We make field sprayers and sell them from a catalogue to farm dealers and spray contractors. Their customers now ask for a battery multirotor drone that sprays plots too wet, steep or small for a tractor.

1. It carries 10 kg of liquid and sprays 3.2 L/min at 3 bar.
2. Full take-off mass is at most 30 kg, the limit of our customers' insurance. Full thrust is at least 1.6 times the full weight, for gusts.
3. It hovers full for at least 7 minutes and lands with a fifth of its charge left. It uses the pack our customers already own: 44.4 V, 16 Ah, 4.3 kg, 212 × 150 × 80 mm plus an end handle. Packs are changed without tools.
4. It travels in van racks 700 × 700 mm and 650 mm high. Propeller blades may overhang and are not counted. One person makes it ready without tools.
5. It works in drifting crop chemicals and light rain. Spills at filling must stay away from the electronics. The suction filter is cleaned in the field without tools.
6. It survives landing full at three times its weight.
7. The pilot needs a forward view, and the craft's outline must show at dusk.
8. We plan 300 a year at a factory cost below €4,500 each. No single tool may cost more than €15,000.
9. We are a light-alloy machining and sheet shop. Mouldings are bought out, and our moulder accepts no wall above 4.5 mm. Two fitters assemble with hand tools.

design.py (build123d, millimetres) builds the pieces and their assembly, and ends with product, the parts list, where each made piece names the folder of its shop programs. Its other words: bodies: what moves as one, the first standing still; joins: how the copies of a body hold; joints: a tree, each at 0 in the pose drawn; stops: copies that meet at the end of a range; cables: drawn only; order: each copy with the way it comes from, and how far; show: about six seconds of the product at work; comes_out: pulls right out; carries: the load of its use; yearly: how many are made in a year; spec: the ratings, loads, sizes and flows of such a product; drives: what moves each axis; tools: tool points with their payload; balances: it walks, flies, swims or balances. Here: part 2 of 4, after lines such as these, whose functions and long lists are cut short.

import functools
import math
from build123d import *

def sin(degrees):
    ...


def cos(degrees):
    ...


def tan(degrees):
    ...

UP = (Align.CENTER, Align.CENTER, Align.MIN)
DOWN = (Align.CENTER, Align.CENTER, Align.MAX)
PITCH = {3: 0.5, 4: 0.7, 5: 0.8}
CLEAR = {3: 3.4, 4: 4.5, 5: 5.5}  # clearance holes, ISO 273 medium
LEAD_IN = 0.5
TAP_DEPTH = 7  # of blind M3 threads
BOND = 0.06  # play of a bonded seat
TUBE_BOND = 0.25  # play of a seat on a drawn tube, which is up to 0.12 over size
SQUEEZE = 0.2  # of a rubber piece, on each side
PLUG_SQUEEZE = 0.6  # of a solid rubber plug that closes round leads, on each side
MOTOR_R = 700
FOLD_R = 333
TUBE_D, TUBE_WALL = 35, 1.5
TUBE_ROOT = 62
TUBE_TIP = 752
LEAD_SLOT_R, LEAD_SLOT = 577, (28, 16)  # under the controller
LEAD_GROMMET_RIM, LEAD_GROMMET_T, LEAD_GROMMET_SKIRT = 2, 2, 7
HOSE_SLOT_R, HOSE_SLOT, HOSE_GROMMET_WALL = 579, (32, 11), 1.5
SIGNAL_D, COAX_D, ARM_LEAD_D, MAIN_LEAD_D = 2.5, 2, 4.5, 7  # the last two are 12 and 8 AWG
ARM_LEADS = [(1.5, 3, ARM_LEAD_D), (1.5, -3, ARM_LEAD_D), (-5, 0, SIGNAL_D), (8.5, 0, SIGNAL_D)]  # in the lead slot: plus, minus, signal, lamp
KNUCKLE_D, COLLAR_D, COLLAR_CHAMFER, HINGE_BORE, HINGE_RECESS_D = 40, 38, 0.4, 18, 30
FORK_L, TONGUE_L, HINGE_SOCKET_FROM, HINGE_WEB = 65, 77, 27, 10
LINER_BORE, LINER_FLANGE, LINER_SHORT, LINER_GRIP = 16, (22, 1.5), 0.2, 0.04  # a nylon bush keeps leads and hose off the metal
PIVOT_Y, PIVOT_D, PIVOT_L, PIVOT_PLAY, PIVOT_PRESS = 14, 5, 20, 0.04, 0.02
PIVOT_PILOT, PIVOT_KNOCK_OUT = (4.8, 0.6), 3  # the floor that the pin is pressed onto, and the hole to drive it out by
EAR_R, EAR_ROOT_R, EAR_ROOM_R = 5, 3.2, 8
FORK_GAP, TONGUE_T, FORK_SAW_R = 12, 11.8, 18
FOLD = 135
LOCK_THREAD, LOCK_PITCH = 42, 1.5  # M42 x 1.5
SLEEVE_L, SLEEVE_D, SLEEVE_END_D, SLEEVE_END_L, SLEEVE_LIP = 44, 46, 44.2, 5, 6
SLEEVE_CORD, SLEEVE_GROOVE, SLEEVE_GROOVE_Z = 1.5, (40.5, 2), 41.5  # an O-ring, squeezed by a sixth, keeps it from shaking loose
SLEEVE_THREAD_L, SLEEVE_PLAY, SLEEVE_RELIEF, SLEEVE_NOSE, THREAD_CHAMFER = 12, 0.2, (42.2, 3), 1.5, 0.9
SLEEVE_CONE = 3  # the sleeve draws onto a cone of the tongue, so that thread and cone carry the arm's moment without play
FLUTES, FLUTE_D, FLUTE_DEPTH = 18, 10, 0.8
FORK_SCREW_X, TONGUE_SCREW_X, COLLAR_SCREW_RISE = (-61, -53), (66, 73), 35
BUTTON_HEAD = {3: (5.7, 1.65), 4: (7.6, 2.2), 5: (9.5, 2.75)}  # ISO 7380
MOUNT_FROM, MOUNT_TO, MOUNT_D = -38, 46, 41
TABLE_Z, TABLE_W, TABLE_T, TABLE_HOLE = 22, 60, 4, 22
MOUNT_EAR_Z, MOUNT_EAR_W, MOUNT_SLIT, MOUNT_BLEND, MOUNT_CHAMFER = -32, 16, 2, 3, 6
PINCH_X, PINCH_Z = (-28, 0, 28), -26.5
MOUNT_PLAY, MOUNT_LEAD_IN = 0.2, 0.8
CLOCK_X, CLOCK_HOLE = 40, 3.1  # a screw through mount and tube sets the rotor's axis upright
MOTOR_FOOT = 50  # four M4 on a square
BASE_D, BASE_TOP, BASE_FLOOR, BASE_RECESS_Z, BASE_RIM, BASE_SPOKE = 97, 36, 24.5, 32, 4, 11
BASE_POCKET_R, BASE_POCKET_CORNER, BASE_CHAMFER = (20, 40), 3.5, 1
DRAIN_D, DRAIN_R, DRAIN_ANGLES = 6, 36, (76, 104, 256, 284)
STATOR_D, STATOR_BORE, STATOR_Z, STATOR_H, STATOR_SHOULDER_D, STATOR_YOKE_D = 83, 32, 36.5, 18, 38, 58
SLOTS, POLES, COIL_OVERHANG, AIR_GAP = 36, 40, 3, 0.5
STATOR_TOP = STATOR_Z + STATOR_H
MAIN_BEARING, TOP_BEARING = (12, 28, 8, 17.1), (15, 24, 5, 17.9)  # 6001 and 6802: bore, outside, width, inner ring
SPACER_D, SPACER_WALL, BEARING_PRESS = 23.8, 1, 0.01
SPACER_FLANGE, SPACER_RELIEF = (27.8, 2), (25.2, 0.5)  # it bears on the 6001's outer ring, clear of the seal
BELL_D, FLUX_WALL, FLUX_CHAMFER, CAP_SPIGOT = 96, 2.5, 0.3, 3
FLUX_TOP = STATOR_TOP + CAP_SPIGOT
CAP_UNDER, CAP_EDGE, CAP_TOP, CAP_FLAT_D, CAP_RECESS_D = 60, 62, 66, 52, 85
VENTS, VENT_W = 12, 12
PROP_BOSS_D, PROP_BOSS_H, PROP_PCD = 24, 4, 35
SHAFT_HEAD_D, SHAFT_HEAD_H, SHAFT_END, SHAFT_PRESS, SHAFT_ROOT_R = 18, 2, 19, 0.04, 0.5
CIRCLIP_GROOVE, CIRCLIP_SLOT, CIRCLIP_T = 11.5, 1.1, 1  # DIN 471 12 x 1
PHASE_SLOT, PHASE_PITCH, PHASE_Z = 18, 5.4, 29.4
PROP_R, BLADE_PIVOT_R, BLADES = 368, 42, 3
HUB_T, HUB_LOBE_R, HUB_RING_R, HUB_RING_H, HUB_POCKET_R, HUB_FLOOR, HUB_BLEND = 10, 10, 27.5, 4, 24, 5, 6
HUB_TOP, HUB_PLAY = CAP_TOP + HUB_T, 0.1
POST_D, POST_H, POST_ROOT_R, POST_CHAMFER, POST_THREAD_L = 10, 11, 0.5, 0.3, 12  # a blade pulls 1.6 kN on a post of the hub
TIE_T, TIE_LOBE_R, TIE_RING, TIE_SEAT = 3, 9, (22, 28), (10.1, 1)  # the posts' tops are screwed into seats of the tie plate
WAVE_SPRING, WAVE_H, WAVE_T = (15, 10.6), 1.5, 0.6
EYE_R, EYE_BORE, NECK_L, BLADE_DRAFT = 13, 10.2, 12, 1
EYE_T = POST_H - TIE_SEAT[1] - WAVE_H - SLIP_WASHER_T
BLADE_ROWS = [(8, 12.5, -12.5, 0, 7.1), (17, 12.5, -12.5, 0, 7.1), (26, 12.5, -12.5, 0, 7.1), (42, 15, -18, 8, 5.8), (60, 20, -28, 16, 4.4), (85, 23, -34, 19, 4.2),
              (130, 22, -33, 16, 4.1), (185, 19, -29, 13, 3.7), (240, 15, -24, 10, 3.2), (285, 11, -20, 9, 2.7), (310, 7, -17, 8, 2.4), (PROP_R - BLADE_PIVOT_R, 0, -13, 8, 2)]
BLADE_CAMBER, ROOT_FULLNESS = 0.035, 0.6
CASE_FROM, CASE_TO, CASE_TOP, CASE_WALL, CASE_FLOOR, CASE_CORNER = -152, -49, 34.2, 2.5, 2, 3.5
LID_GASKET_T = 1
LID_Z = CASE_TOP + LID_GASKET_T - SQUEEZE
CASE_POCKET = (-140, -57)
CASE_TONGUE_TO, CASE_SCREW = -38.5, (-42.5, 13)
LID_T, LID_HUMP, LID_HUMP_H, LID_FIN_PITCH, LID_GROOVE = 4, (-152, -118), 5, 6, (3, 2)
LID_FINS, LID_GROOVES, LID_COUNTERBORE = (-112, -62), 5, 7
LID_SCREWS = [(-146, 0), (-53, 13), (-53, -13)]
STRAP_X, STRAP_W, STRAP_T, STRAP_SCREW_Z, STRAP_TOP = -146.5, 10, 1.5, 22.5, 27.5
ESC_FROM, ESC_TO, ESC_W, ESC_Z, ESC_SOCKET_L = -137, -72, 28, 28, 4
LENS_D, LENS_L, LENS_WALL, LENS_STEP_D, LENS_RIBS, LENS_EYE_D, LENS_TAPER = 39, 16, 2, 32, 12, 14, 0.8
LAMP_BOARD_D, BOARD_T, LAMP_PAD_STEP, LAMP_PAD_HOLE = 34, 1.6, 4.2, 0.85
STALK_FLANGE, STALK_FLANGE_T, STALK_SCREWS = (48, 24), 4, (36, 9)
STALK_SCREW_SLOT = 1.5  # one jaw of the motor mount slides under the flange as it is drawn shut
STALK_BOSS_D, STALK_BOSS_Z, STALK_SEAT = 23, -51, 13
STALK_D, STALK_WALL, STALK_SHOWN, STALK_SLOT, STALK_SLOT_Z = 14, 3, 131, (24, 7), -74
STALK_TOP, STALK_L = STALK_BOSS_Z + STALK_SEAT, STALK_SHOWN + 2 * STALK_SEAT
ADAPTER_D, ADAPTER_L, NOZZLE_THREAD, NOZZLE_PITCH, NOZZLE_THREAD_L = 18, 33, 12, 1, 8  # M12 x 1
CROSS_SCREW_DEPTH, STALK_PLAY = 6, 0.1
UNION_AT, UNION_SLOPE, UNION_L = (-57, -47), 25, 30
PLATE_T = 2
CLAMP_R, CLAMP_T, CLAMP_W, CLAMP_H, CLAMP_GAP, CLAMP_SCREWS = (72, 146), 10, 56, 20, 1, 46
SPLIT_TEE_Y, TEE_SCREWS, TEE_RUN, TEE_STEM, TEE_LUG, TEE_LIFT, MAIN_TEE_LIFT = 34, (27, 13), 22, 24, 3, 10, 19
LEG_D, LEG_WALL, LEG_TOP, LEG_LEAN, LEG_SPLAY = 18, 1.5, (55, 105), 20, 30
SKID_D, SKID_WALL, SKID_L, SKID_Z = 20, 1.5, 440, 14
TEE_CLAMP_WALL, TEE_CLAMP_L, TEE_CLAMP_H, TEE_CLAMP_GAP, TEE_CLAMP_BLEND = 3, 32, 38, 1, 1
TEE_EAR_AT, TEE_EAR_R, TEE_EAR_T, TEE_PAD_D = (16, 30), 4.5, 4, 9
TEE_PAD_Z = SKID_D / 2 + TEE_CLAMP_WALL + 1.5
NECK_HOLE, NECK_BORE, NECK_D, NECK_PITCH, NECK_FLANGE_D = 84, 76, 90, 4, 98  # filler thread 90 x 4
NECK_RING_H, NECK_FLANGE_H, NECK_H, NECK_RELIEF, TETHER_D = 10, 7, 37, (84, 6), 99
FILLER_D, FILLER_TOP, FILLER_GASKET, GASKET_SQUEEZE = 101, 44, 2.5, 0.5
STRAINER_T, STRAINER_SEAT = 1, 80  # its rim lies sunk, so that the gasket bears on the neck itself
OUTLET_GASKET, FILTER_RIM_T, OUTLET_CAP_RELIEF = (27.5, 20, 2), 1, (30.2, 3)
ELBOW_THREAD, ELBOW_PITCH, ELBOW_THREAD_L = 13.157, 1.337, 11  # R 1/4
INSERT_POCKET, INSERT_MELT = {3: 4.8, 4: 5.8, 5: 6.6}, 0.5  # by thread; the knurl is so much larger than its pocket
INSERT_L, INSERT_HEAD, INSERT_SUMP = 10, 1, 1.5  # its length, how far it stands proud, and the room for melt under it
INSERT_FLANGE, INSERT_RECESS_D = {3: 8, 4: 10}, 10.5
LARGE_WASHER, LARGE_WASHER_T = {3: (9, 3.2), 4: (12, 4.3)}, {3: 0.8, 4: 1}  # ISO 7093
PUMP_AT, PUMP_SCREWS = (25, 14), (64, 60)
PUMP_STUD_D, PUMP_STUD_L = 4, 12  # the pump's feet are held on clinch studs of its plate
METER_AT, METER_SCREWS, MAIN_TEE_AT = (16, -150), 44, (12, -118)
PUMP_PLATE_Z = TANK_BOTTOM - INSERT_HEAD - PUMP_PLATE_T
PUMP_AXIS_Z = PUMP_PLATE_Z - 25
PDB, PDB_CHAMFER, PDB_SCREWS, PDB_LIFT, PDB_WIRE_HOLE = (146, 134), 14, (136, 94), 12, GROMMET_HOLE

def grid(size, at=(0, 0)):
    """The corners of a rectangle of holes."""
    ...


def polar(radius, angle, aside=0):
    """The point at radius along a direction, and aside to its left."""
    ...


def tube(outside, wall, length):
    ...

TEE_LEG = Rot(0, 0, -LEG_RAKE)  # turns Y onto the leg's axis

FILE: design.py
def t_clamp_bores(reach):
    with BuildPart() as bores:
        Cylinder(SKID_D / 2, 2 * reach, rotation=(0, 90, 0))
        with Locations(TEE_LEG * Rot(-90, 0, 0)):
            Cylinder(LEG_D / 2, reach, align=UP)
    return bores.part


def make_t_clamp_a():  # the skid runs along X; the halves meet at z = 0
    face, draft = TEE_CLAMP_GAP / 2, 1.5
    with BuildPart() as half:
        Cylinder(SKID_D / 2 + TEE_CLAMP_WALL, TEE_CLAMP_L + 2, rotation=(0, 90, 0))
        for s in (1, -1):
            split(bisect_by=Plane((s * TEE_CLAMP_L / 2, 0, 0), z_dir=(s * cos(draft), 0, sin(draft))), keep=Keep.BOTTOM)
        with Locations(TEE_LEG * Rot(-90, 0, 0)):
            Cylinder(LEG_D / 2 + TEE_CLAMP_WALL, TEE_CLAMP_H + 1, align=UP)
        split(bisect_by=Plane(TEE_LEG * Pos(0, TEE_CLAMP_H) * Rot(draft - 90, 0, 0)), keep=Keep.BOTTOM)
        split(bisect_by=Plane.XY.offset(face))
        fillet([e for e in half.edges().filter_by(GeomType.BSPLINE) if e.center().Z > face + 1], TEE_CLAMP_BLEND)
        with BuildSketch(Plane.XY.offset(face)):
            with Locations(TEE_LEG * Pos(0, TEE_EAR_AT[1])):
                SlotCenterToCenter(2 * TEE_EAR_AT[0], 2 * TEE_EAR_R)
        extrude(amount=TEE_EAR_T, taper=draft)
        fillet([e for e in half.edges(Select.NEW) if e.center().Z > face + 0.5], TEE_CLAMP_BLEND)
        Cone(TEE_PAD_D / 2 + 0.5, TEE_PAD_D / 2, TEE_PAD_Z, align=UP)
        add(t_clamp_bores(2 * TEE_CLAMP_H), mode=Mode.SUBTRACT)
        with Locations((0, 0), *[TEE_LEG * Pos(s * TEE_EAR_AT[0], TEE_EAR_AT[1]) for s in (1, -1)]):
            Hole(CLEAR[3] / 2)
    return half.part


def make_t_clamp_b():
    return mirror(make_t_clamp_a(), about=Plane.YZ)


# ---------------------------------------------------------------- arm

ALONG_X = Rot(0, 90, 0)


def collar_screws(spots):
    """Where the screws go through a hinge's collar, z pointing out."""
    return [Pos(x, 0, 0) * Rot(turn, 0, 0) for x in spots for turn in (90 - COLLAR_SCREW_RISE, COLLAR_SCREW_RISE - 90, 180)]


LOCATING_SCREW, CLOCK_SCREW = Pos(CLAMP_R[0], 0, 0) * Rot(180, 0, 0), Pos(CLOCK_X, 0, 0) * Rot(-90, 0, 0)


def make_inner_tube():  # along X, counted from the craft's centre
    with BuildPart() as arm:
        with Locations(Pos(TUBE_ROOT, 0, 0) * ALONG_X):
            add(tube(TUBE_D, TUBE_WALL, FOLD_R - HINGE_SOCKET_FROM - TUBE_ROOT))
        with Locations(LOCATING_SCREW, *collar_screws([FOLD_R + x for x in FORK_SCREW_X])):
            Cylinder(1.5, TUBE_D, align=UP, mode=Mode.SUBTRACT)  # M3
    return arm.part


def make_outer_tube():
    with BuildPart() as arm:
        with Locations(Pos(FOLD_R + HINGE_SOCKET_FROM, 0, 0) * ALONG_X):
            add(tube(TUBE_D, TUBE_WALL, TUBE_TIP - FOLD_R - HINGE_SOCKET_FROM))
        with Locations(Pos(MOTOR_R, 0, 0) * CLOCK_SCREW, *collar_screws([FOLD_R + x for x in TONGUE_SCREW_X])):
            Cylinder(1.5, TUBE_D, align=UP, mode=Mode.SUBTRACT)  # M3
        for at, size, way in ((LEAD_SLOT_R, LEAD_SLOT, 1), (HOSE_SLOT_R, HOSE_SLOT, -1)):
            with BuildSketch():
                with Locations((at, 0)):
                    SlotOverall(*size)
            extrude(amount=way * TUBE_D, mode=Mode.SUBTRACT)
    return arm.part


def knuckle_outline(side):
    """A hinge half seen along its pin; side -1 is the fork, 1 the tongue. The slanted faces meet when the arm is folded."""
    heel = (side * KNUCKLE_D * sin(FOLD / 2), PIVOT_Y + KNUCKLE_D * cos(FOLD / 2))
    points = [(0, -KNUCKLE_D), (0, PIVOT_Y), heel, (side * 2 * KNUCKLE_D, heel[1]), (side * 2 * KNUCKLE_D, -KNUCKLE_D)]
    with BuildSketch() as outline:
        Polygon(*points[::-side], align=None)
        with Locations((0, PIVOT_Y)):
            Circle(EAR_R)
        fillet([v for v in outline.vertices() if abs(math.hypot(v.X, v.Y - PIVOT_Y) - EAR_R) < 0.01 and side * v.X > -0.01 and (v.Y < PIVOT_Y - 1 or v.Y > PIVOT_Y + 1)], EAR_ROOT_R)
    return outline.sketch


def hinge_half(side, length, knuckle, screws):
    """What fork and tongue share: collar, tube socket, cable bore and the outline round the pin."""
    way = Rot(0, side * 90, 0)
    with BuildPart() as half:
        with Locations(way * Pos(0, 0, -EAR_R - 0.5)):
            Cylinder(KNUCKLE_D / 2, knuckle + EAR_R + 0.5, align=UP)
        with Locations(way):
            Cylinder(COLLAR_D / 2, length, align=UP)
        if side < 0:
            with Locations(way * Pos(0, 0, SLEEVE_L / 2)):
                Cylinder(LOCK_THREAD / 2, SLEEVE_THREAD_L, align=DOWN)
            chamfer(half.edges().filter_by(GeomType.CIRCLE).filter_by(lambda e: e.radius > LOCK_THREAD / 2 - 0.01), THREAD_CHAMFER)
        else:
            with Locations(way * Pos(0, 0, knuckle)):
                Cone(KNUCKLE_D / 2, COLLAR_D / 2, SLEEVE_CONE, align=UP)
        for diameter, start in ((TUBE_D + TUBE_BOND, HINGE_SOCKET_FROM), (HINGE_RECESS_D, HINGE_WEB), (HINGE_BORE, -2 * EAR_R)):
            with Locations(way * Pos(0, 0, start)):
                Cylinder(diameter / 2, 2 * length, align=UP, mode=Mode.SUBTRACT)
        chamfer(half.faces().sort_by(Axis.X)[0 if side < 0 else -1].edges(), COLLAR_CHAMFER)
        extrude(knuckle_outline(side), amount=KNUCKLE_D, both=True, mode=Mode.INTERSECT)
        with Locations(*collar_screws(screws)):
            Cylinder(CLEAR[3] / 2, COLLAR_D, align=UP, mode=Mode.SUBTRACT)
    return half.part


def make_hinge_fork():
    with BuildPart() as fork:
        add(hinge_half(-1, FORK_L, SLEEVE_L / 2 - SLEEVE_THREAD_L, FORK_SCREW_X))
        with Locations((FORK_SAW_R - EAR_ROOM_R, PIVOT_Y)):
            Cylinder(FORK_SAW_R, FORK_GAP, mode=Mode.SUBTRACT)
        with Locations((0, PIVOT_Y, -PIVOT_L / 2)):
            Hole(PIVOT_KNOCK_OUT / 2)
            Cylinder(PIVOT_PILOT[0] / 2, KNUCKLE_D, align=UP, mode=Mode.SUBTRACT)
            with Locations((0, 0, PIVOT_PILOT[1])):
                Cylinder((PIVOT_D - PIVOT_PRESS) / 2, KNUCKLE_D, align=UP, mode=Mode.SUBTRACT)
    return fork.part


def make_hinge_tongue():
    with BuildPart() as tongue:
        add(hinge_half(1, TONGUE_L, SLEEVE_L / 2 - SLEEVE_LIP - SLEEVE_CONE, TONGUE_SCREW_X))
        for s, align in ((1, UP), (-1, DOWN)):
            with Locations((0, PIVOT_Y, s * TONGUE_T / 2)):
                Cylinder(EAR_ROOM_R, KNUCKLE_D, align=align, mode=Mode.SUBTRACT)
        with Locations((0, PIVOT_Y)):
            Hole((PIVOT_D + PIVOT_PLAY) / 2)
    return tongue.part


SLEEVE_SEAT_Z = SLEEVE_L - SLEEVE_LIP - SLEEVE_CONE * (1 + SLEEVE_PLAY / (KNUCKLE_D - COLLAR_D))


def make_lock_sleeve():  # up Z from its threaded mouth
    rise = (SLEEVE_D - SLEEVE_END_D) / 2
    with BuildPart() as sleeve:
        with Locations((0, 0, SLEEVE_END_L)):
            Cylinder(SLEEVE_D / 2, SLEEVE_L - 2 * SLEEVE_END_L, align=UP)
        chamfer(sleeve.edges().filter_by(GeomType.CIRCLE), rise)
        Cylinder(SLEEVE_END_D / 2, SLEEVE_L, align=UP)
        chamfer(sleeve.edges().sort_by(Axis.Z)[-1], SLEEVE_NOSE)
        with PolarLocations((SLEEVE_D + FLUTE_D) / 2 - FLUTE_DEPTH, FLUTES):
            Hole(FLUTE_D / 2)
        Hole((COLLAR_D + SLEEVE_PLAY) / 2)
        Cylinder((KNUCKLE_D + SLEEVE_PLAY) / 2, SLEEVE_SEAT_Z, align=UP, mode=Mode.SUBTRACT)
        with Locations((0, 0, SLEEVE_SEAT_Z)):
            Cone((KNUCKLE_D + SLEEVE_PLAY) / 2, (COLLAR_D + SLEEVE_PLAY) / 2, SLEEVE_CONE, align=UP, mode=Mode.SUBTRACT)
        Cylinder(LOCK_THREAD / 2, SLEEVE_THREAD_L, align=UP, mode=Mode.SUBTRACT)
        with Locations((0, 0, SLEEVE_THREAD_L)):  # the thread's relief
            Cylinder(SLEEVE_RELIEF[0] / 2, SLEEVE_RELIEF[1], align=UP, mode=Mode.SUBTRACT)
        with Locations((0, 0, SLEEVE_GROOVE_Z)):
            Cylinder(SLEEVE_GROOVE[0] / 2, SLEEVE_GROOVE[1], mode=Mode.SUBTRACT)
    return sleeve.part


# ---------------------------------------------------------------- motor pod


def mount_section():
    """The extruded section, seen along the arm."""
    with BuildSketch() as section:
        Circle(MOUNT_D / 2)
        with Locations((0, TABLE_Z)):
            Rectangle(TABLE_W, TABLE_T, align=(Align.CENTER, Align.MAX))
        Rectangle(MOUNT_EAR_W, -MOUNT_EAR_Z, align=(Align.CENTER, Align.MAX))
        roots = [v for v in section.vertices() if abs(math.hypot(v.X, v.Y) - MOUNT_D / 2) < 0.01 and abs(v.Y) > 1]
        corners = [v for v in section.vertices() if math.hypot(v.X, v.Y) > MOUNT_D / 2 + 1]
        fillet(roots, MOUNT_BLEND)
        fillet(corners, 0.8)
        Circle((TUBE_D + MOUNT_PLAY) / 2, mode=Mode.SUBTRACT)
    return section.sketch


def make_motor_mount():
    with BuildPart() as mount:
        extrude(Plane.YZ.offset(MOUNT_FROM) * mount_section(), amount=MOUNT_TO - MOUNT_FROM)
        chamfer(mount.faces().sort_by(Axis.X)[0].inner_wires()[0].edges(), MOUNT_LEAD_IN)
        with Locations(CLOCK_SCREW):
            Cylinder(CLOCK_HOLE / 2, MOUNT_D, align=UP, mode=Mode.SUBTRACT)
        with BuildSketch(Plane.XZ):
            with Locations((MOUNT_FROM, MOUNT_EAR_Z), (MOUNT_TO, MOUNT_EAR_Z)):
                RegularPolygon(MOUNT_CHAMFER, 4)
        extrude(amount=MOUNT_EAR_W, both=True, mode=Mode.SUBTRACT)
        Box(3 * MOUNT_TO, MOUNT_SLIT, -MOUNT_EAR_Z, align=DOWN, mode=Mode.SUBTRACT)
        Cylinder(TABLE_HOLE / 2, TABLE_Z, align=UP, mode=Mode.SUBTRACT)  # room for the shaft's circlip
        with Locations(*grid((MOTOR_FOOT, MOTOR_FOOT))):
            Hole(CLEAR[4] / 2)
        with Locations(*[Pos(x, 0, PINCH_Z) * Rot(90, 0, 0) for x in PINCH_X]):
            Cylinder(CLEAR[3] / 2, MOUNT_EAR_W, align=UP, mode=Mode.SUBTRACT)
            Cylinder(1.5, MOUNT_EAR_W, align=DOWN, mode=Mode.SUBTRACT)  # M3
        with Locations(*[(x, y, MOUNT_EAR_Z) for x, y in grid(STALK_SCREWS)]):
            add(tapped(3, TAP_DEPTH, up=True), mode=Mode.SUBTRACT)
    return mount.part


def tapped(size, depth, up=False):
    """A blind tapped hole from z = 0 down (or up): the thread, then three pitches of drilled hole and the drill's point."""
    core, floor = (size - PITCH[size]) / 2, depth + 3 * PITCH[size]
    way = 1 if up else -1
    with BuildPart() as hole:
        with BuildSketch(Plane.XZ):
            Polygon(*[(r, way * z) for r, z in ((0, 0), (size / 2, 0), (size / 2, depth), (core, depth), (core, floor), (0, floor + core / tan(59)))][::way], align=None)
        revolve(axis=Axis.Z)
    return hole.part


def base_pockets():
    inner, outer = BASE_POCKET_R
    with BuildSketch() as pockets:
        Circle(outer)
        Circle(inner, mode=Mode.SUBTRACT)
        for angle in (45, 135):
            Rectangle(BASE_D, BASE_SPOKE, rotation=angle, mode=Mode.SUBTRACT)
        fillet(pockets.vertices().filter_by(lambda v: abs(v.Y) > 1), BASE_POCKET_CORNER)
    return pockets.sketch


def make_motor_base():
    with BuildPart() as base:
        with Locations((0, 0, TABLE_Z)):
            Cylinder(BASE_D / 2, BASE_TOP - TABLE_Z, align=UP)
            chamfer(base.edges().sort_by(Axis.Z)[0], BASE_CHAMFER)
        with Locations((0, 0, BASE_RECESS_Z)):  # room for the winding
            Cylinder(BASE_D / 2 - BASE_RIM, BASE_TOP, align=UP, mode=Mode.SUBTRACT)
            Cylinder(STATOR_SHOULDER_D / 2, STATOR_Z - BASE_RECESS_Z, align=UP)
            Cylinder((STATOR_BORE - BOND) / 2, STATOR_TOP - BASE_RECESS_Z, align=UP)
        extrude(Plane.XY.offset(BASE_FLOOR) * base_pockets(), amount=BASE_RECESS_Z - BASE_FLOOR, mode=Mode.SUBTRACT)
        with Locations((-BASE_D / 2, 0, BASE_FLOOR)):  # way for the phase leads
            Box(2 * (BASE_D / 2 - BASE_POCKET_R[1] + BASE_POCKET_CORNER), PHASE_SLOT, BASE_TOP, align=UP, mode=Mode.SUBTRACT)
        Cylinder((TOP_BEARING[1] - BEARING_PRESS) / 2, STATOR_TOP, align=UP, mode=Mode.SUBTRACT)  # 6802, K7
        Cylinder(MAIN_BEARING[1] / 2, TABLE_Z + MAIN_BEARING[2] + SPACER_FLANGE[1], align=UP, mode=Mode.SUBTRACT)  # 6001, H7
        ends = base.edges().filter_by(GeomType.CIRCLE).filter_by(lambda e: e.radius < STATOR_BORE / 2 + 0.1).group_by(Axis.Z)
        chamfer(ends[0] + ends[-1], LEAD_IN)
        with Locations(*[polar(DRAIN_R, a) for a in DRAIN_ANGLES]):  # air comes in and water runs out here
            Cylinder(DRAIN_D / 2, BASE_RECESS_Z, align=UP, mode=Mode.SUBTRACT)
        with Locations(*grid((MOTOR_FOOT, MOTOR_FOOT))):
            Cylinder(2, BASE_RECESS_Z, align=UP, mode=Mode.SUBTRACT)  # M4
        with Locations(*[(CASE_SCREW[0], s * CASE_SCREW[1], TABLE_Z) for s in (1, -1)]):
            add(tapped(3, TAP_DEPTH, up=True), mode=Mode.SUBTRACT)
    return base.part


SPACER_L = STATOR_TOP - TOP_BEARING[2] - TABLE_Z - MAIN_BEARING[2]


def make_bearing_spacer():  # its flange passes the rotor's thrust from the 6001 to the base, and its top seats the 6802
    with BuildPart() as spacer:
        Cylinder(SPACER_D / 2, SPACER_L, align=UP)
        Cylinder(SPACER_FLANGE[0] / 2, SPACER_FLANGE[1], align=UP)
        Cylinder(SPACER_RELIEF[0] / 2, SPACER_RELIEF[1], align=UP, mode=Mode.SUBTRACT)
        Hole(SPACER_D / 2 - SPACER_WALL)
    return spacer.part


def make_flux_ring():
    with BuildPart() as ring:
        with Locations((0, 0, STATOR_Z)):
            add(tube(BELL_D, FLUX_WALL, FLUX_TOP - STATOR_Z))
        chamfer(ring.edges().filter_by(GeomType.CIRCLE), FLUX_CHAMFER)
    return ring.part


def make_bell_cap():
    spigot, bore = BELL_D / 2 - FLUX_WALL - BOND / 2, (TOP_BEARING[0] - SHAFT_PRESS) / 2
    with BuildPart() as cap:
        with BuildSketch(Plane.XZ):
            Polygon((bore, CAP_UNDER), (CAP_RECESS_D / 2, CAP_UNDER), (CAP_RECESS_D / 2, STATOR_TOP), (spigot, STATOR_TOP), (spigot, FLUX_TOP), (BELL_D / 2, FLUX_TOP), (BELL_D / 2, CAP_EDGE),
                    (CAP_FLAT_D / 2, CAP_TOP), (PROP_BOSS_D / 2, CAP_TOP), (PROP_BOSS_D / 2, CAP_TOP + PROP_BOSS_H), (bore, CAP_TOP + PROP_BOSS_H), align=None)
        revolve(axis=Axis.Z)
        chamfer(cap.edges().group_by(Axis.Z)[-1], LEAD_IN)
        with Locations((0, 0, CAP_UNDER)), PolarLocations(CAP_RECESS_D / 2, VENTS):  # the slots draw air through the winding
            Box(BELL_D - CAP_RECESS_D + 4, VENT_W, CAP_UNDER - STATOR_TOP, align=DOWN, mode=Mode.SUBTRACT)
        with Locations((0, 0, CAP_UNDER)), PolarLocations(PROP_PCD / 2, BLADES, 180 / BLADES):
            Cylinder(2, CAP_TOP - CAP_UNDER, align=UP, mode=Mode.SUBTRACT)  # M4
    return cap.part


SHAFT_TOP = CAP_TOP + PROP_BOSS_H + SHAFT_HEAD_H
SHAFT_SHOULDER = TABLE_Z + MAIN_BEARING[2]


def make_motor_shaft():
    with BuildPart() as shaft:
        with Locations((0, 0, SHAFT_TOP)):
            Cylinder(SHAFT_HEAD_D / 2, SHAFT_HEAD_H, align=DOWN)
            Cylinder(TOP_BEARING[0] / 2, SHAFT_TOP - SHAFT_SHOULDER, align=DOWN)  # k5
            Cylinder(MAIN_BEARING[0] / 2, SHAFT_TOP - SHAFT_END, align=DOWN)  # k5
        rims = shaft.edges().filter_by(GeomType.CIRCLE).group_by(Axis.Z)
        chamfer([rims[0][0], rims[1].sort_by(SortBy.RADIUS)[-1], rims[-1][0]], LEAD_IN)
        fillet(rims[2].sort_by(SortBy.RADIUS)[0], SHAFT_ROOT_R)
        with Locations((0, 0, TABLE_Z)):
            Cylinder(MAIN_BEARING[0] / 2, CIRCLIP_SLOT, align=DOWN, mode=Mode.SUBTRACT)
            Cylinder(CIRCLIP_GROOVE / 2, CIRCLIP_SLOT, align=DOWN)
    return shaft.part


def star(radius, lobe):
    """A disc with an arm out to each blade pivot."""
    with BuildSketch() as outline:
        Circle(radius)
        with PolarLocations(BLADE_PIVOT_R / 2, BLADES):
            SlotCenterToCenter(BLADE_PIVOT_R, 2 * lobe)
        fillet(outline.vertices().filter_by(lambda v: abs(math.hypot(v.X, v.Y) - radius) < 0.01), HUB_BLEND)
    return outline.sketch


def make_propeller_hub():
    with BuildPart() as hub:
        extrude(star(HUB_RING_R, HUB_LOBE_R), amount=HUB_T)
        with Locations((0, 0, HUB_T)):
            Cylinder(HUB_RING_R, HUB_RING_H, align=UP)  # the blades' stop
        with Locations((0, 0, HUB_FLOOR)):
            Cylinder(HUB_POCKET_R, HUB_T, align=UP, mode=Mode.SUBTRACT)
        Hole((PROP_BOSS_D + HUB_PLAY) / 2)
        with PolarLocations(PROP_PCD / 2, BLADES, 180 / BLADES):
            Hole(CLEAR[4] / 2)
        with Locations((0, 0, HUB_T)), PolarLocations(BLADE_PIVOT_R, BLADES):
            Cylinder(POST_D / 2, POST_H, align=UP)
        rims = hub.edges().filter_by(GeomType.CIRCLE).filter_by(lambda e: abs(e.radius - POST_D / 2) < 0.01).group_by(Axis.Z)
        fillet(rims[0], POST_ROOT_R)
        chamfer(hub.edges().group_by(Axis.Z)[-1], POST_CHAMFER)
        with Locations((0, 0, HUB_T + POST_H)), PolarLocations(BLADE_PIVOT_R, BLADES):
            add(tapped(5, POST_THREAD_L), mode=Mode.SUBTRACT)
    return hub.part


def tie_plate_outline():
    with BuildSketch() as outline:
        add(star(TIE_RING[1], TIE_LOBE_R))
        Circle(TIE_RING[0], mode=Mode.SUBTRACT)
    return outline.sketch


def make_tie_plate():
    with BuildPart() as plate:
        extrude(tie_plate_outline(), amount=TIE_T)
        with PolarLocations(BLADE_PIVOT_R, BLADES):
            Hole(CLEAR[5] / 2)
            Cylinder(TIE_SEAT[0] / 2, TIE_SEAT[1], align=UP, mode=Mode.SUBTRACT)
    return plate.part


def aerofoil(row, turn, depth=1):
    """A point of a blade section; turn runs once round it from the leading edge, and depth 0 gives its camber line."""
    span, lead, trail, pitch, thick = row
    u = (1 - cos(turn)) / 2
    along = lead + (trail - lead) * u
    foil = min(pitch / 8, 1)  # the root is a full oval, which runs out into the aerofoil
    half = foil * sin(turn) * (1.25 - 0.6 * u) + (1 - foil) * math.copysign(abs(sin(turn)) ** ROOT_FULLNESS, sin(turn))
    rise = depth * half * thick / 2 + 4 * BLADE_CAMBER * foil * (lead - trail) * (u * (1 - u) - 0.125)
    return Vector(span, along * cos(pitch) - rise * sin(pitch), along * sin(pitch) + rise * cos(pitch))


@functools.cache
def blade_body():
    with BuildPart() as body:
        add(Solid.make_loft([Wire([Edge.make_spline([aerofoil(row, 90 + 22.5 * k) for k in range(16)], periodic=True, parameters=list(range(17)))]) for row in BLADE_ROWS]))
        with BuildSketch():
            SlotCenterPoint((NECK_L / 2, 0), (0, 0), 2 * EYE_R)
        extrude(amount=EYE_T / 2, both=True, taper=BLADE_DRAFT)
    return body.part


@functools.cache
def make_blade_ccw():  # along X from its pivot; the leading edge is at +y
    with BuildPart() as blade:
        add(blade_body())
        Hole(EYE_BORE / 2)
    return blade.part


def make_blade_cw():
    return mirror(make_blade_ccw(), about=Plane.XZ)


CASE_Z = TUBE_D / 2


def case_outline():
    with BuildSketch() as outline:
        with Locations((CASE_FROM, 0)):
            RectangleRounded(CASE_TO - CASE_FROM, TUBE_D, 0.5, align=(Align.MIN, Align.CENTER))
    return outline.sketch


def case_pocket():
    with BuildSketch() as outline:
        with Locations((CASE_POCKET[0], 0)):
            RectangleRounded(CASE_POCKET[1] - CASE_POCKET[0], TUBE_D - 2 * CASE_WALL, CASE_CORNER, align=(Align.MIN, Align.CENTER))
    return outline.sketch


def make_controller_case():
    with BuildPart() as case:
        extrude(Plane.XY.offset(CASE_Z) * case_outline(), amount=CASE_TOP - CASE_Z)
        with Locations((CASE_TO - 1, 0, CASE_Z)):  # the tongue goes under the motor's base
            Box(CASE_TONGUE_TO - CASE_TO + 1, TUBE_D, TABLE_Z - CASE_Z, align=(Align.MIN, Align.CENTER, Align.MIN))
        extrude(Plane.XY.offset(CASE_Z + CASE_FLOOR) * case_pocket(), amount=CASE_TOP, mode=Mode.SUBTRACT)
        with Locations((CASE_TO, 0, BASE_FLOOR)):
            Box(2 * (CASE_TO - CASE_POCKET[1]), PHASE_SLOT, CASE_TOP, align=UP, mode=Mode.SUBTRACT)
        with BuildSketch():
            with Locations((LEAD_SLOT_R - MOTOR_R, 0)):
                SlotOverall(*LEAD_SLOT)
            with Locations(*[(CASE_SCREW[0], s * CASE_SCREW[1]) for s in (1, -1)]):
                Circle(CLEAR[3] / 2)
        extrude(amount=TABLE_Z, mode=Mode.SUBTRACT)
        with Locations(*[(x, y, CASE_TOP) for x, y in LID_SCREWS], *[Pos(STRAP_X, s * TUBE_D / 2, STRAP_SCREW_Z) * Rot(-90 * s, 0, 0) for s in (1, -1)]):
            add(tapped(3, TAP_DEPTH), mode=Mode.SUBTRACT)
    return case.part


def lid_gasket_outline():
    with BuildSketch() as outline:
        add(case_outline())
        add(case_pocket(), mode=Mode.SUBTRACT)
        with Locations(*LID_SCREWS):
            Circle(CLEAR[3] / 2, mode=Mode.SUBTRACT)
    return outline.sketch

def make_lid_gasket():
    with BuildPart() as gasket:
        extrude(lid_gasket_outline(), amount=LID_GASKET_T)
    return gasket.part


def make_lead_grommet():  # z = 0 on the case's floor; its skirt seals in that floor and in the tube's wall
    with BuildPart() as grommet:
        with BuildSketch():
            SlotOverall(*[size + 2 * LEAD_GROMMET_RIM for size in LEAD_SLOT])
            for x, y, d in ARM_LEADS:
                with Locations((x, y)):
                    Circle(d / 2, mode=Mode.SUBTRACT)
        extrude(amount=LEAD_GROMMET_T)
        with BuildSketch():
            SlotOverall(*[size + 2 * SQUEEZE for size in LEAD_SLOT])
            SlotOverall(*[size - 2 * LEAD_GROMMET_RIM for size in LEAD_SLOT], mode=Mode.SUBTRACT)
        extrude(amount=-LEAD_GROMMET_SKIRT)
    return grommet.part


def make_phase_seal():  # fills the case's phase slot; the leads run along Z
    with BuildPart() as seal:
        with BuildSketch():
            with Locations((0, BASE_FLOOR - PHASE_Z)):
                Rectangle(PHASE_SLOT + 2 * PLUG_SQUEEZE, CASE_TOP - BASE_FLOOR, align=(Align.CENTER, Align.MIN))
            with GridLocations(PHASE_PITCH, 0, 3, 1):
                Circle(ARM_LEAD_D / 2, mode=Mode.SUBTRACT)
        extrude(amount=CASE_TO - CASE_POCKET[1] - 1)
    return seal.part


def make_controller_lid():  # z = 0 on its gasket
    with BuildPart() as lid:
        extrude(case_outline(), amount=LID_T)
        with BuildSketch(Plane.XZ):
            with Locations((sum(LID_HUMP) / 2, LID_T)):
                Trapezoid(LID_HUMP[1] - LID_HUMP[0], LID_HUMP_H, 45, align=(Align.CENTER, Align.MIN))
        extrude(amount=TUBE_D / 2, both=True)
        extrude(case_outline(), amount=LID_T + LID_HUMP_H, mode=Mode.INTERSECT)
        with BuildSketch(Plane.XY.offset(LID_T - LID_GROOVE[1])):  # cooling grooves
            with Locations((sum(LID_FINS) / 2, 0)), GridLocations(0, LID_FIN_PITCH, 1, LID_GROOVES):
                SlotCenterToCenter(LID_FINS[1] - LID_FINS[0], LID_GROOVE[0])
        extrude(amount=LID_T, mode=Mode.SUBTRACT)
        with Locations(*LID_SCREWS):
            Hole(CLEAR[3] / 2)
        with Locations((*LID_SCREWS[0], LID_T)):
            Cylinder(LID_COUNTERBORE / 2, LID_HUMP_H, align=UP, mode=Mode.SUBTRACT)
    return lid.part


def make_case_strap():  # round the tube's axis Y
    radius = (TUBE_D + STRAP_T) / 2
    with BuildPart() as strap:
        with BuildSketch(Plane.XZ):
            with BuildLine():
                Line((-radius, STRAP_TOP), (-radius, 0))
                ThreePointArc((-radius, 0), (0, -radius), (radius, 0))
                Line((radius, 0), (radius, STRAP_TOP))
            trace(line_width=STRAP_T)
        extrude(amount=STRAP_W / 2, both=True)
        with Locations(Pos(0, 0, STRAP_SCREW_Z) * ALONG_X):
            Hole(CLEAR[3] / 2)
    return strap.part


LENS_STEP = TUBE_TIP - MOTOR_R - MOUNT_TO + BOARD_T


def lens_room():
    """The inside of the lens, up Z from its mouth."""
    with BuildPart() as room:
        Cone((TUBE_D + TUBE_BOND) / 2 + LENS_STEP * tan(0.6), (TUBE_D + TUBE_BOND) / 2, LENS_STEP, align=UP)
        Cone(LENS_STEP_D / 2 + 0.3, LENS_STEP_D / 2 - 0.3, LENS_L - LENS_WALL, align=UP)
        fillet(room.edges().sort_by(Axis.Z)[-1], LENS_WALL / 2)
    return room.part


def make_lamp_lens():
    with BuildPart() as lens:
        Cone(LENS_D / 2, LENS_D / 2 - LENS_TAPER, LENS_L, align=UP)
        fillet(lens.edges().sort_by(Axis.Z)[-1], LENS_WALL)
        with BuildSketch(Plane.XY.offset(LENS_L)):  # prisms that spread the light, round a plain eye
            with PolarLocations((LENS_EYE_D + LENS_STEP_D) / 4 + 0.5, LENS_RIBS):
                Rectangle((LENS_STEP_D - LENS_EYE_D) / 2 - 3, 3)
            Circle(LENS_EYE_D / 2)
        extrude(amount=1, taper=30)
        with PolarLocations(LENS_D / 2 - 0.7, LENS_RIBS, 180 / LENS_RIBS):
            Cone(1.4, 0.7, LENS_L - 2 * LENS_WALL, align=UP)
        add(lens_room(), mode=Mode.SUBTRACT)
    return lens.part


def make_lamp_board():
    with BuildPart() as board:
        Cylinder(LAMP_BOARD_D / 2, BOARD_T, align=UP)
        with GridLocations(LAMP_PAD_STEP, 0, 2, 1):
            Hole(LAMP_PAD_HOLE / 2)
    return board.part


def stalk_flange_outline():
    with BuildSketch() as outline:
        RectangleRounded(*STALK_FLANGE, 4)
    return outline.sketch


def stalk_flange_slots():
    with BuildSketch() as slots:
        with Locations((0, (STALK_SCREWS[1] - STALK_SCREW_SLOT) / 2)), GridLocations(STALK_SCREWS[0], 0, 2, 1):
            SlotCenterToCenter(STALK_SCREW_SLOT, CLEAR[3], rotation=90)
    return slots.sketch


def make_stalk_mount():  # z = 0 under the motor mount, z points down
    length = MOUNT_EAR_Z - STALK_BOSS_Z
    with BuildPart() as mount:
        extrude(stalk_flange_outline(), amount=STALK_FLANGE_T)
        Cylinder(STALK_BOSS_D / 2, length, align=UP)
        with Locations((0, 0, length)):
            Cylinder((STALK_D + STALK_PLAY) / 2, STALK_SEAT, align=DOWN, mode=Mode.SUBTRACT)
        chamfer(mount.edges().group_by(Axis.Z)[-1], LEAD_IN)
        with Locations(*grid(STALK_SCREWS)[2:]):
            Hole(CLEAR[3] / 2)
        extrude(stalk_flange_slots(), amount=STALK_FLANGE_T, mode=Mode.SUBTRACT)
        with Locations(Pos(0, 0, length - CROSS_SCREW_DEPTH) * Rot(-90, 0, 0)):
            Cylinder(CLEAR[3] / 2, STALK_BOSS_D, align=UP, mode=Mode.SUBTRACT)
    return mount.part


STALK_SLOT_PLACE = Pos(0, 0, STALK_SLOT_Z - STALK_TOP + STALK_L) * Rot(0, -90, 0)
STALK_CROSS_HOLES = [Pos(0, 0, z) * Rot(90, 0, 0) for z in (STALK_L - STALK_SEAT + CROSS_SCREW_DEPTH, STALK_SEAT - CROSS_SCREW_DEPTH)]


def make_stalk():  # the hose enters by the slot and runs down its bore; z = 0 at the lower end
    with BuildPart() as stalk:
        add(tube(STALK_D, STALK_WALL, STALK_L))
        with BuildSketch(Plane(STALK_SLOT_PLACE)):
            SlotOverall(*STALK_SLOT)
        extrude(amount=STALK_D, mode=Mode.SUBTRACT)
        with Locations(*STALK_CROSS_HOLES):
            Cylinder(1.5, STALK_D, align=UP, mode=Mode.SUBTRACT)  # M3
    return stalk.part


def make_nozzle_adapter():
    with BuildPart() as adapter:
        Cylinder(ADAPTER_D / 2, ADAPTER_L, align=UP)
        Hole(NOZZLE_THREAD / 2)
        with Locations((0, 0, ADAPTER_L)):
            Cylinder((STALK_D + STALK_PLAY) / 2, STALK_SEAT, align=DOWN, mode=Mode.SUBTRACT)
        ends = adapter.edges().filter_by(GeomType.CIRCLE).group_by(Axis.Z)
        chamfer([*ends[-1], ends[0].sort_by(SortBy.RADIUS)[-1]], LEAD_IN)
        with Locations(Pos(0, 0, ADAPTER_L - CROSS_SCREW_DEPTH) * Rot(90, 0, 0)):
            Cylinder(CLEAR[3] / 2, ADAPTER_D, align=UP, mode=Mode.SUBTRACT)
    return adapter.part


# ---------------------------------------------------------------- bought parts


def hex_socket(across_flats, depth):
    with BuildPart() as socket:
        with BuildSketch():
            RegularPolygon(across_flats / 2, 6, major_radius=False)
        extrude(amount=-depth)
    return socket.part


def make_cap_screw(d, length):  # ISO 4762
    head, key = {3: (5.5, 2.5), 4: (7, 3), 5: (8.5, 4)}[d]
    with BuildPart() as screw:
        Cylinder(head / 2, d, align=UP)
        chamfer(screw.edges().sort_by(Axis.Z)[-1], d / 10)
        Cylinder(d / 2, length, align=DOWN)
        with Locations((0, 0, d)):
            add(hex_socket(key, 0.55 * d), mode=Mode.SUBTRACT)
    return screw.part


def make_button_screw(d, length):  # ISO 7380
    head, high = BUTTON_HEAD[d]
    with BuildPart() as screw:
        with BuildSketch(Plane.XZ):
            with BuildLine():
                Polyline((0.24 * head, high), (0, high), (0, -length), (d / 2, -length), (d / 2, 0), (head / 2, 0), (head / 2, 0.15 * high))
                RadiusArc((head / 2, 0.15 * high), (0.24 * head, high), -0.55 * head)
            make_face()
        revolve(axis=Axis.Z)
        with Locations((0, 0, high)):
            add(hex_socket({3: 2, 4: 2.5, 5: 3}[d], 0.6 * high), mode=Mode.SUBTRACT)
    return screw.part


def make_lock_nut(d):  # ISO 10511
    flats = {3: 5.5, 4: 7}[d]
    with BuildPart() as nut:
        with Locations((0, 0, 0.8 * d)):
            add(hex_socket(flats, 0.8 * d))
        Cylinder(0.47 * flats, d + 1, align=UP)
        Hole(d / 2)
    return nut.part


def make_ring(outside, bore, height):
    """A washer, a gasket or a thin sleeve, standing on z = 0."""
    return tube(outside, (outside - bore) / 2, height)


def make_wave_washer():  # at its working height; its three turns are drawn as one
    rise = (WAVE_H - WAVE_T) / 2
    rims = [Edge.make_spline([(*polar(d / 2, a), rise + rise * cos(3 * a)) for a in range(0, 360, 10)], periodic=True) for d in WAVE_SPRING[::-1]]
    with BuildPart() as washer:
        extrude(Face.make_surface_from_curves(*rims), amount=WAVE_T, dir=(0, 0, 1))
    return washer.part


def make_sleeve_ring():
    with BuildPart() as ring:
        Torus((COLLAR_D + SLEEVE_CORD) / 2, SLEEVE_CORD / 2)
    return ring.part


def make_inner_ring(bearing):
    bore, _, width, shoulder = bearing
    return make_ring(shoulder, bore, width)


def make_outer_ring(bearing):  # with its balls and seals
    _, outside, width, shoulder = bearing
    return make_ring(outside, shoulder + 0.2, width)


def make_heat_insert():
    with BuildPart() as insert:
        Cylinder(2, 6, align=DOWN)
        Hole(1.5)
    return insert.part


DOWEL_LEAD = 0.63


def make_dowel():  # ISO 8734, m6
    with BuildPart() as pin:
        with Locations((0, 0, DOWEL_LEAD)):
            Cylinder(PIVOT_D / 2, PIVOT_L - DOWEL_LEAD, align=UP)
        fillet(pin.edges().sort_by(Axis.Z)[-1], 0.08 * PIVOT_D)  # the end that is struck
        Cone(PIVOT_D / 2 - DOWEL_LEAD * tan(15), PIVOT_D / 2, DOWEL_LEAD, align=UP)
    return pin.part


CIRCLIP_LUG = 3.3  # height of the lugs, across the ring
CIRCLIP_B = 1.8  # ring's width opposite the gap
CIRCLIP_HOLE = 1.7  # plier holes
CIRCLIP_WIDE = 3.4  # width of a lug, along the ring
CIRCLIP_GAP = 3.3  # gap between the lugs, fitted


def make_circlip():
    inner = CIRCLIP_GROOVE / 2  # it sits on the groove's floor
    across = CIRCLIP_GAP / 2 + CIRCLIP_WIDE / 2  # from the middle to a plier hole
    with BuildPart() as ring:
        with BuildSketch() as flat:
            with Locations((0, 0.2 * CIRCLIP_B)):
                Circle(inner + 0.8 * CIRCLIP_B)  # off centre: the ring thins towards its lugs
            with Locations((-across, -0.6 * inner), (across, -0.6 * inner)):
                Rectangle(CIRCLIP_WIDE, inner + CIRCLIP_LUG, align=(Align.CENTER, Align.MAX))
            Circle(inner + CIRCLIP_LUG, mode=Mode.INTERSECT)
            Circle(inner, mode=Mode.SUBTRACT)
            Rectangle(CIRCLIP_GAP, inner + 2 * CIRCLIP_LUG, align=(Align.CENTER, Align.MAX), mode=Mode.SUBTRACT)
            fillet(flat.vertices(), 0.15 * CIRCLIP_B)
            down = math.sqrt((inner + CIRCLIP_LUG - CIRCLIP_HOLE) ** 2 - across**2)
            with Locations((-across, -down), (across, -down)):
                Circle(CIRCLIP_HOLE / 2, mode=Mode.SUBTRACT)  # for the pliers
        extrude(amount=CIRCLIP_T)
    return ring.part


STANDOFF_M = 3  # both threads, major diameter
STANDOFF_PITCH = 0.5  # thread pitch
STANDOFF_L = PDB_LIFT  # length of the hexagon, the height that it gives
STANDOFF_STUD = 8  # stud length
STANDOFF_AF = 5.5  # width across flats
STANDOFF_DEPTH = 6  # female thread depth


def make_standoff():
    with BuildPart() as standoff:
        Cylinder(0.59 * STANDOFF_AF, STANDOFF_L, align=UP)
        chamfer(standoff.edges().filter_by(GeomType.CIRCLE), 0.08 * STANDOFF_AF)  # turned ends, which cut the hexagon's corners
        with BuildSketch():
            RegularPolygon(STANDOFF_AF / 2, 6, major_radius=False, rotation=30)
        extrude(amount=STANDOFF_L, mode=Mode.INTERSECT)
        with Locations((0, 0, STANDOFF_L)):
            Cylinder(STANDOFF_M / 2, STANDOFF_DEPTH, align=DOWN, mode=Mode.SUBTRACT)  # female thread, at its major diameter
        Cylinder(STANDOFF_M / 2 - 0.65 * STANDOFF_PITCH, 1.5 * STANDOFF_PITCH, align=DOWN)  # undercut
        with Locations((0, 0, -1.5 * STANDOFF_PITCH)):
            Cylinder(STANDOFF_M / 2, STANDOFF_STUD - 1.5 * STANDOFF_PITCH, align=DOWN)  # stud
        chamfer(standoff.edges().group_by(Axis.Z)[0], 0.6 * STANDOFF_PITCH)
    return standoff.part


def make_tank_insert(d):  # z = 0 on the wall; its knurl, which lies melted into the plastic, is left off
    with BuildPart() as insert:
        with Locations((0, 0, INSERT_HEAD)):
            Cylinder(INSERT_POCKET[d] / 2, INSERT_L, align=DOWN)
            Hole(d / 2)
    return insert.part


def make_flanged_insert(d):
    with BuildPart() as insert:
        add(make_tank_insert(d))
        add(make_ring(INSERT_FLANGE[d], INSERT_POCKET[d], INSERT_HEAD))
    return insert.part


def make_large_washer(d):  # ISO 7093
    return make_ring(*LARGE_WASHER[d], LARGE_WASHER_T[d])


def make_clinch_stud():  # z = 0 on the plate's far face; its head, which lies pressed flush into the plate, is left off
    with BuildPart() as stud:
        Cylinder(PUMP_STUD_D / 2, PUMP_STUD_L, align=UP)
        chamfer(stud.edges().sort_by(Axis.Z)[-1], LEAD_IN)
    return stud.part


def make_hinge_liner():  # up Z from its mouth at the hinge's butting face
    with BuildPart() as liner:
        with Locations((0, 0, HINGE_WEB)):
            Cylinder((HINGE_BORE + LINER_GRIP) / 2, HINGE_WEB - LINER_SHORT, align=DOWN)
            Cylinder(LINER_FLANGE[0] / 2, LINER_FLANGE[1], align=UP)
        Hole(LINER_BORE / 2)
        fillet(liner.edges().filter_by(GeomType.CIRCLE).filter_by(lambda e: e.radius < LINER_BORE / 2 + 0.01), 0.9)
    return liner.part


def make_hose_grommet():  # bent to the underside of the tube, which lies along X
    def layer(grow, outside, bore):
        with BuildPart() as band:
            with BuildSketch():
                SlotOverall(*[size + 2 * grow for size in HOSE_SLOT])
                SlotOverall(*[size - 2 * HOSE_GROMMET_WALL for size in HOSE_SLOT], mode=Mode.SUBTRACT)
            extrude(amount=-TUBE_D)
            Cylinder(outside / 2, 2 * TUBE_D, rotation=(0, 90, 0), mode=Mode.INTERSECT)
            Cylinder(bore / 2, 2 * TUBE_D, rotation=(0, 90, 0), mode=Mode.SUBTRACT)
        return band.part

    bore = TUBE_D - 2 * TUBE_WALL
    with BuildPart() as grommet:
        add([layer(HOSE_GROMMET_WALL, TUBE_D + 2, TUBE_D), layer(0, TUBE_D, bore), layer(HOSE_GROMMET_WALL, bore, bore - 2)])
    return grommet.part


HOSE_BY_LEG, LOOM_BY_LEG = (8.6, polar(13.3, -30)), (9.6, polar(13.8, 240))  # width of the bundle, and its place beside the leg's axis


def make_cable_tie(*bundles):  # round a leg's axis Z and what runs beside it
    with BuildSketch() as inside:
        Circle(LEG_D / 2)
        for d, spot in bundles:
            with Locations(spot):
                Circle(d / 2)
        make_hull()
    with BuildPart() as tie:
        extrude(offset(inside.sketch, 1.2, mode=Mode.PRIVATE), amount=1.8, both=True)
        with Locations((0, LEG_D / 2, 0)):  # the head
            Box(6, 4.5, 6, align=(Align.CENTER, Align.MIN, Align.CENTER))
        extrude(inside.sketch, amount=3, both=True, mode=Mode.SUBTRACT)
    return tie.part


GROMMET_LIP, GROMMET_LIP_T, GROMMET_WALL = 1.8, 2, 2.5


def make_grommet(length, width, leads=()):  # for a round hole or a slot, open or sealing round its leads; z = 0 on the plate's upper face
    def outline(grow):
        with BuildSketch() as sketch:
            if length > width:
                SlotOverall(length + 2 * grow, width + 2 * grow, rotation=90)
            else:
                Circle(width / 2 + grow)
        return sketch.sketch

    with BuildPart() as grommet:
        for z in (0, -PLATE_T - GROMMET_LIP_T):
            extrude(Plane.XY.offset(z) * outline(GROMMET_LIP), amount=GROMMET_LIP_T)
        fillet(grommet.edges().filter_by(Plane.XY), 0.8)
        extrude(outline(PLUG_SQUEEZE if leads else 0), amount=-PLATE_T)
        for x, y, d in leads:  # the slit that lets them in lies shut and is not drawn
            with Locations((x, y)):
                Hole(d / 2)
        if not leads:
            extrude(outline(-GROMMET_WALL), amount=PLATE_T + GROMMET_LIP_T, both=True, mode=Mode.SUBTRACT)
    return grommet.part


def make_skid_plug():
    bore = SKID_D / 2 - SKID_WALL
    with BuildPart() as plug:
        Cylinder(SKID_D / 2, 3, align=UP)
        fillet(plug.edges().sort_by(Axis.Z)[-1], 1.2)
        Cylinder(bore - 1.2, 11, align=DOWN)
        with Locations(*[(0, 0, -2.4 * k) for k in range(1, 5)]):  # ribs, which bend in the tube
            Cylinder(bore + 0.3, 0.9, align=UP)
        Cylinder(bore - 2.4, 11, align=DOWN, mode=Mode.SUBTRACT)
    return plug.part


TOOTH_W, TOOTH_SHOE = 2.8, 1.2


def make_stator_core():
    with BuildPart() as core:
        with BuildSketch(Plane.XY.offset(STATOR_Z)):
            Circle(STATOR_D / 2)
            Circle(STATOR_D / 2 - TOOTH_SHOE, mode=Mode.SUBTRACT)
            with PolarLocations(STATOR_D / 2, SLOTS, 180 / SLOTS):
                Rectangle(4 * TOOTH_SHOE, 1.6, mode=Mode.SUBTRACT)
            with PolarLocations((STATOR_D + STATOR_YOKE_D) / 4 - 0.5, SLOTS):
                Rectangle((STATOR_D - STATOR_YOKE_D) / 2, TOOTH_W)
            Circle(STATOR_YOKE_D / 2)
            Circle(STATOR_BORE / 2, mode=Mode.SUBTRACT)
            with PolarLocations((STATOR_BORE + STATOR_YOKE_D) / 4, 12):
                Circle(3.5, mode=Mode.SUBTRACT)
        extrude(amount=STATOR_H)
    return core.part


WINDING_Z = STATOR_Z - COIL_OVERHANG - 0.5


def make_stator_winding():
    inner, outer = STATOR_YOKE_D / 2 + 1, STATOR_D / 2 - TOOTH_SHOE - 0.6
    with BuildPart() as coil:
        with Locations(((inner + outer) / 2, 0, STATOR_Z + STATOR_H / 2)):
            Box(outer - inner, TOOTH_W + 2.2, STATOR_H + 2 * COIL_OVERHANG)
            Box(outer, TOOTH_W, STATOR_H, mode=Mode.SUBTRACT)
    with BuildPart() as winding:
        with PolarLocations(0, SLOTS):
            add(coil.part)
        with Locations((0, 0, WINDING_Z)):  # the coils' links
            add(make_ring(2 * outer - 2, 2 * inner + 2, 1))
    return winding.part


def make_magnet_ring():
    outer, inner = BELL_D / 2 - FLUX_WALL - BOND / 2, STATOR_D / 2 + AIR_GAP
    with BuildPart() as ring:
        with BuildSketch(Plane.XY.offset(STATOR_Z)):
            Circle(outer)
            Circle(inner, mode=Mode.SUBTRACT)
            with PolarLocations(inner, POLES):
                Rectangle(2 * (outer - inner - 0.5), 1, mode=Mode.SUBTRACT)
        extrude(amount=STATOR_H)
    return ring.part


def make_speed_controller():
    middle, length = (ESC_FROM + ESC_TO) / 2, ESC_TO - ESC_FROM
    with BuildPart() as unit:
        with Locations((middle, 0, ESC_Z)):
            Box(length, ESC_W, BOARD_T, align=UP)
        with Locations((middle, 0, ESC_Z + BOARD_T)), GridLocations(9, 12, 6, 2):  # twelve transistors
            Box(6, 8, 2.4, align=UP)
        with Locations((middle, 0, LID_Z)):  # heat spreader
            Box(length - 6, ESC_W - 4, LID_Z - ESC_Z - BOARD_T - 2.4, align=DOWN)
        with Locations(*[Pos(ESC_TO - 22, y, ESC_Z - 3.5) * ALONG_X for y in (-7, 7)]):  # capacitors
            Cylinder(4, 20)
        with Locations((ESC_TO, 0, PHASE_Z)), GridLocations(0, PHASE_PITCH, 1, 3):  # bullet sockets for the phases
            Cylinder(2.5, 2 * ESC_SOCKET_L, rotation=(0, 90, 0))
        for x, y, d in ARM_LEADS:  # sockets for supply, signal and lamp
            with Locations((LEAD_SLOT_R - MOTOR_R + x, y, ESC_Z)):
                Cylinder(d / 2 + 0.5, ESC_SOCKET_L, align=DOWN)
    return unit.part


def barb(outside, length, bore):
    """A hose tail up Z."""
    with BuildPart() as tail:
        Cylinder(0.42 * outside, length, align=UP)
        with Locations(*[(0, 0, length * k / 4) for k in (1, 2, 3)]):
            Cone(outside / 2, 0.42 * outside, length / 4, align=UP)
        Hole(bore / 2)
    return tail.part


def push_in_port(hose, length):
    """One leg of a push-in fitting up Z, with its release collar."""
    with BuildPart() as port:
        Cylinder(hose / 2 + 3.2, length - 3, align=UP)
        Cylinder(hose / 2 + 1.2, length, align=UP)
        with Locations((0, 0, length)):
            Cylinder(hose / 2 + 2.8, 1.5, align=DOWN)
    return port.part


def make_union():
    with BuildPart() as union:
        with Locations(ALONG_X, Rot(0, -90, 0)):
            add(push_in_port(6, UNION_L / 2))
        with Locations(ALONG_X):
            Hole(2)
    return union.part


def make_tee(run, stem, lift):  # the run lies along X, the stem along Y, the feet stand on z = -lift
    with BuildPart() as tee:
        with Locations(ALONG_X, Rot(0, -90, 0)):
            add(push_in_port(run, TEE_RUN))
        with Locations(Rot(-90, 0, 0)):
            add(push_in_port(stem, TEE_STEM))
        with BuildSketch(Plane.XY.offset(-lift)):
            with Locations((0, TEE_SCREWS[1])):
                SlotCenterToCenter(TEE_SCREWS[0], 7)
        extrude(amount=lift + TEE_LUG)
        with Locations(*[(s * TEE_SCREWS[0] / 2, TEE_SCREWS[1]) for s in (1, -1)]):
            Hole(CLEAR[3] / 2)
        Cylinder(2.5, 2 * TEE_RUN, rotation=(0, 90, 0), mode=Mode.SUBTRACT)
        with Locations(Rot(-90, 0, 0)):
            Cylinder(2.4, TEE_STEM, align=UP, mode=Mode.SUBTRACT)
    return tee.part


NOZZLE_BODY_L, NOZZLE_CAP_H, NOZZLE_SPIGOT, NOZZLE_TAIL = 31, 21, (16, 13), 6


def make_nozzle_body():  # hangs from z = 0; its anti-drip valve points along X
    with BuildPart() as body:
        Cylinder(NOZZLE_THREAD / 2, NOZZLE_THREAD_L, align=UP)
        add(hex_socket(19, 4))
        Cylinder(8.5, NOZZLE_BODY_L, align=DOWN)
        Cylinder(NOZZLE_SPIGOT[0] / 2, NOZZLE_BODY_L + NOZZLE_SPIGOT[1], align=DOWN)
        with Locations(Pos(0, 0, -16) * ALONG_X):
            Cylinder(9.5, 14, align=UP)
            with Locations((0, 0, 12)):
                Cylinder(12.5, 12, align=UP)
                Cylinder(6, 18, align=UP)
                with PolarLocations(12.5, 8):
                    Cylinder(1.3, 12, align=UP)
        with Locations((0, 0, NOZZLE_THREAD_L)):  # a push-in collet, which grips the hose and turns on it
            Cylinder(5, NOZZLE_TAIL - 2, align=UP)
            Cylinder(4, NOZZLE_TAIL, align=UP)
        Hole(1.25)
    return body.part


def make_nozzle_cap():  # z = 0 under the nozzle's body
    with BuildPart() as cap:
        with BuildSketch():
            Circle(12)
            SlotOverall(34, 7, rotation=90)
        extrude(amount=-NOZZLE_CAP_H)
        chamfer(cap.edges().group_by(Axis.Z)[-1], 1.5)
        Cylinder(NOZZLE_SPIGOT[0] / 2, NOZZLE_SPIGOT[1] + 3, align=DOWN, mode=Mode.SUBTRACT)
        Hole(6)
    return cap.part


def make_nozzle_tip():  # z = 0 under the spigot
    with BuildPart() as tip:
        Cylinder(7.5, 3, align=DOWN)
        Cylinder(6, 12, align=DOWN)
        Cylinder(2, 10, align=DOWN, mode=Mode.SUBTRACT)
        Hole(0.5)
        with Locations((0, 0, -12)):  # the slit that makes the fan
            Box(14, 1, 3, mode=Mode.SUBTRACT)
    return tip.part


def make_filler_cap():  # in the neck's coordinates
    mouth, roof = NECK_RING_H + NECK_FLANGE_H + 1, NECK_H + FILLER_GASKET - GASKET_SQUEEZE
    with BuildPart() as cap:
        with Locations((0, 0, mouth)):
            Cylinder(FILLER_D / 2, FILLER_TOP - mouth, align=UP)
            fillet(cap.edges().sort_by(Axis.Z)[-1], 2)
            with PolarLocations(FILLER_D / 2 - 0.8, 12):  # grip ribs
                Cylinder(2, FILLER_TOP - mouth - 3, align=UP)
            Cylinder(NECK_D / 2, roof - mouth, align=UP, mode=Mode.SUBTRACT)
        with Locations((0, 0, FILLER_TOP)):
            Cylinder(FILLER_D / 2 - 7, 1.5, align=DOWN, mode=Mode.SUBTRACT)
            with Locations((0, 0, -1.5)):  # vent valve
                Cylinder(11, 10, align=UP)
                Box(FILLER_D - 12, 10, 3, align=UP)
            with Locations((0, 0, 7)):
                Cylinder(14, 5, align=UP)
        Hole(0.75)
    return cap.part


def make_strainer():  # hangs in the neck by its rim
    with BuildPart() as basket:
        Cylinder(STRAINER_SEAT / 2 - 0.3, STRAINER_T, align=UP)
        Cone(NECK_BORE / 2 - 9, NECK_BORE / 2 - 0.5, 50, align=DOWN)
        with Locations((0, 0, STRAINER_T)):
            Cone(NECK_BORE / 2 - 10, NECK_BORE / 2 - 1.5, 50, align=DOWN, mode=Mode.SUBTRACT)
        with PolarLocations(18, 8):  # mesh
            Hole(5)
    return basket.part


ELBOW_GAP, ELBOW_AXIS, ELBOW_REACH, ELBOW_BORE = 2, 8.4, 25, 6.4
FILTER_D, FILTER_L = 19, 36


def make_outlet_filter():  # a basket whose rim lies on the floor of the outlet's cap; z points down
    with BuildPart() as basket:
        Cylinder(OUTLET_GASKET[0] / 2, FILTER_RIM_T, align=DOWN)
        Cylinder(FILTER_D / 2, FILTER_L, align=DOWN)
        Cylinder(FILTER_D / 2 - 1, FILTER_L - 1, align=DOWN, mode=Mode.SUBTRACT)
        with Locations((0, 0, -FILTER_L / 2 - 1)), PolarLocations(0, 4):  # mesh
            Box(10, 2 * FILTER_D, FILTER_L - 8, mode=Mode.SUBTRACT)
    return basket.part


def make_outlet_elbow():
    with BuildPart() as elbow:
        Box(14, 14, 15.4, align=UP)
        chamfer(elbow.edges().filter_by(Axis.Z), 1.4)
        Cylinder(ELBOW_THREAD / 2, ELBOW_THREAD_L, align=DOWN)
        with Locations(Pos(7, 0, ELBOW_AXIS) * ALONG_X):
            add(barb(9, ELBOW_REACH - 7, 6))
        with Locations((0, 0, ELBOW_AXIS + ELBOW_BORE / 2)):
            Cylinder(ELBOW_BORE / 2, 3 * ELBOW_THREAD_L, align=DOWN, mode=Mode.SUBTRACT)
        with Locations(Pos(0, 0, ELBOW_AXIS) * ALONG_X):
            Cylinder(3, 8, align=UP, mode=Mode.SUBTRACT)
    return elbow.part


PUMP_HEAD, PUMP_MOTOR_END, PUMP_FOOT_T, PUMP_TAIL = (-64, -19), 59, 3, 16  # along Y from the middle of its feet
PUMP_OUT = (MAIN_TEE_AT[0] - PUMP_AT[0], PUMP_PLATE_Z - MAIN_TEE_LIFT - PUMP_AXIS_Z)
PUMP_IN_Y = -44
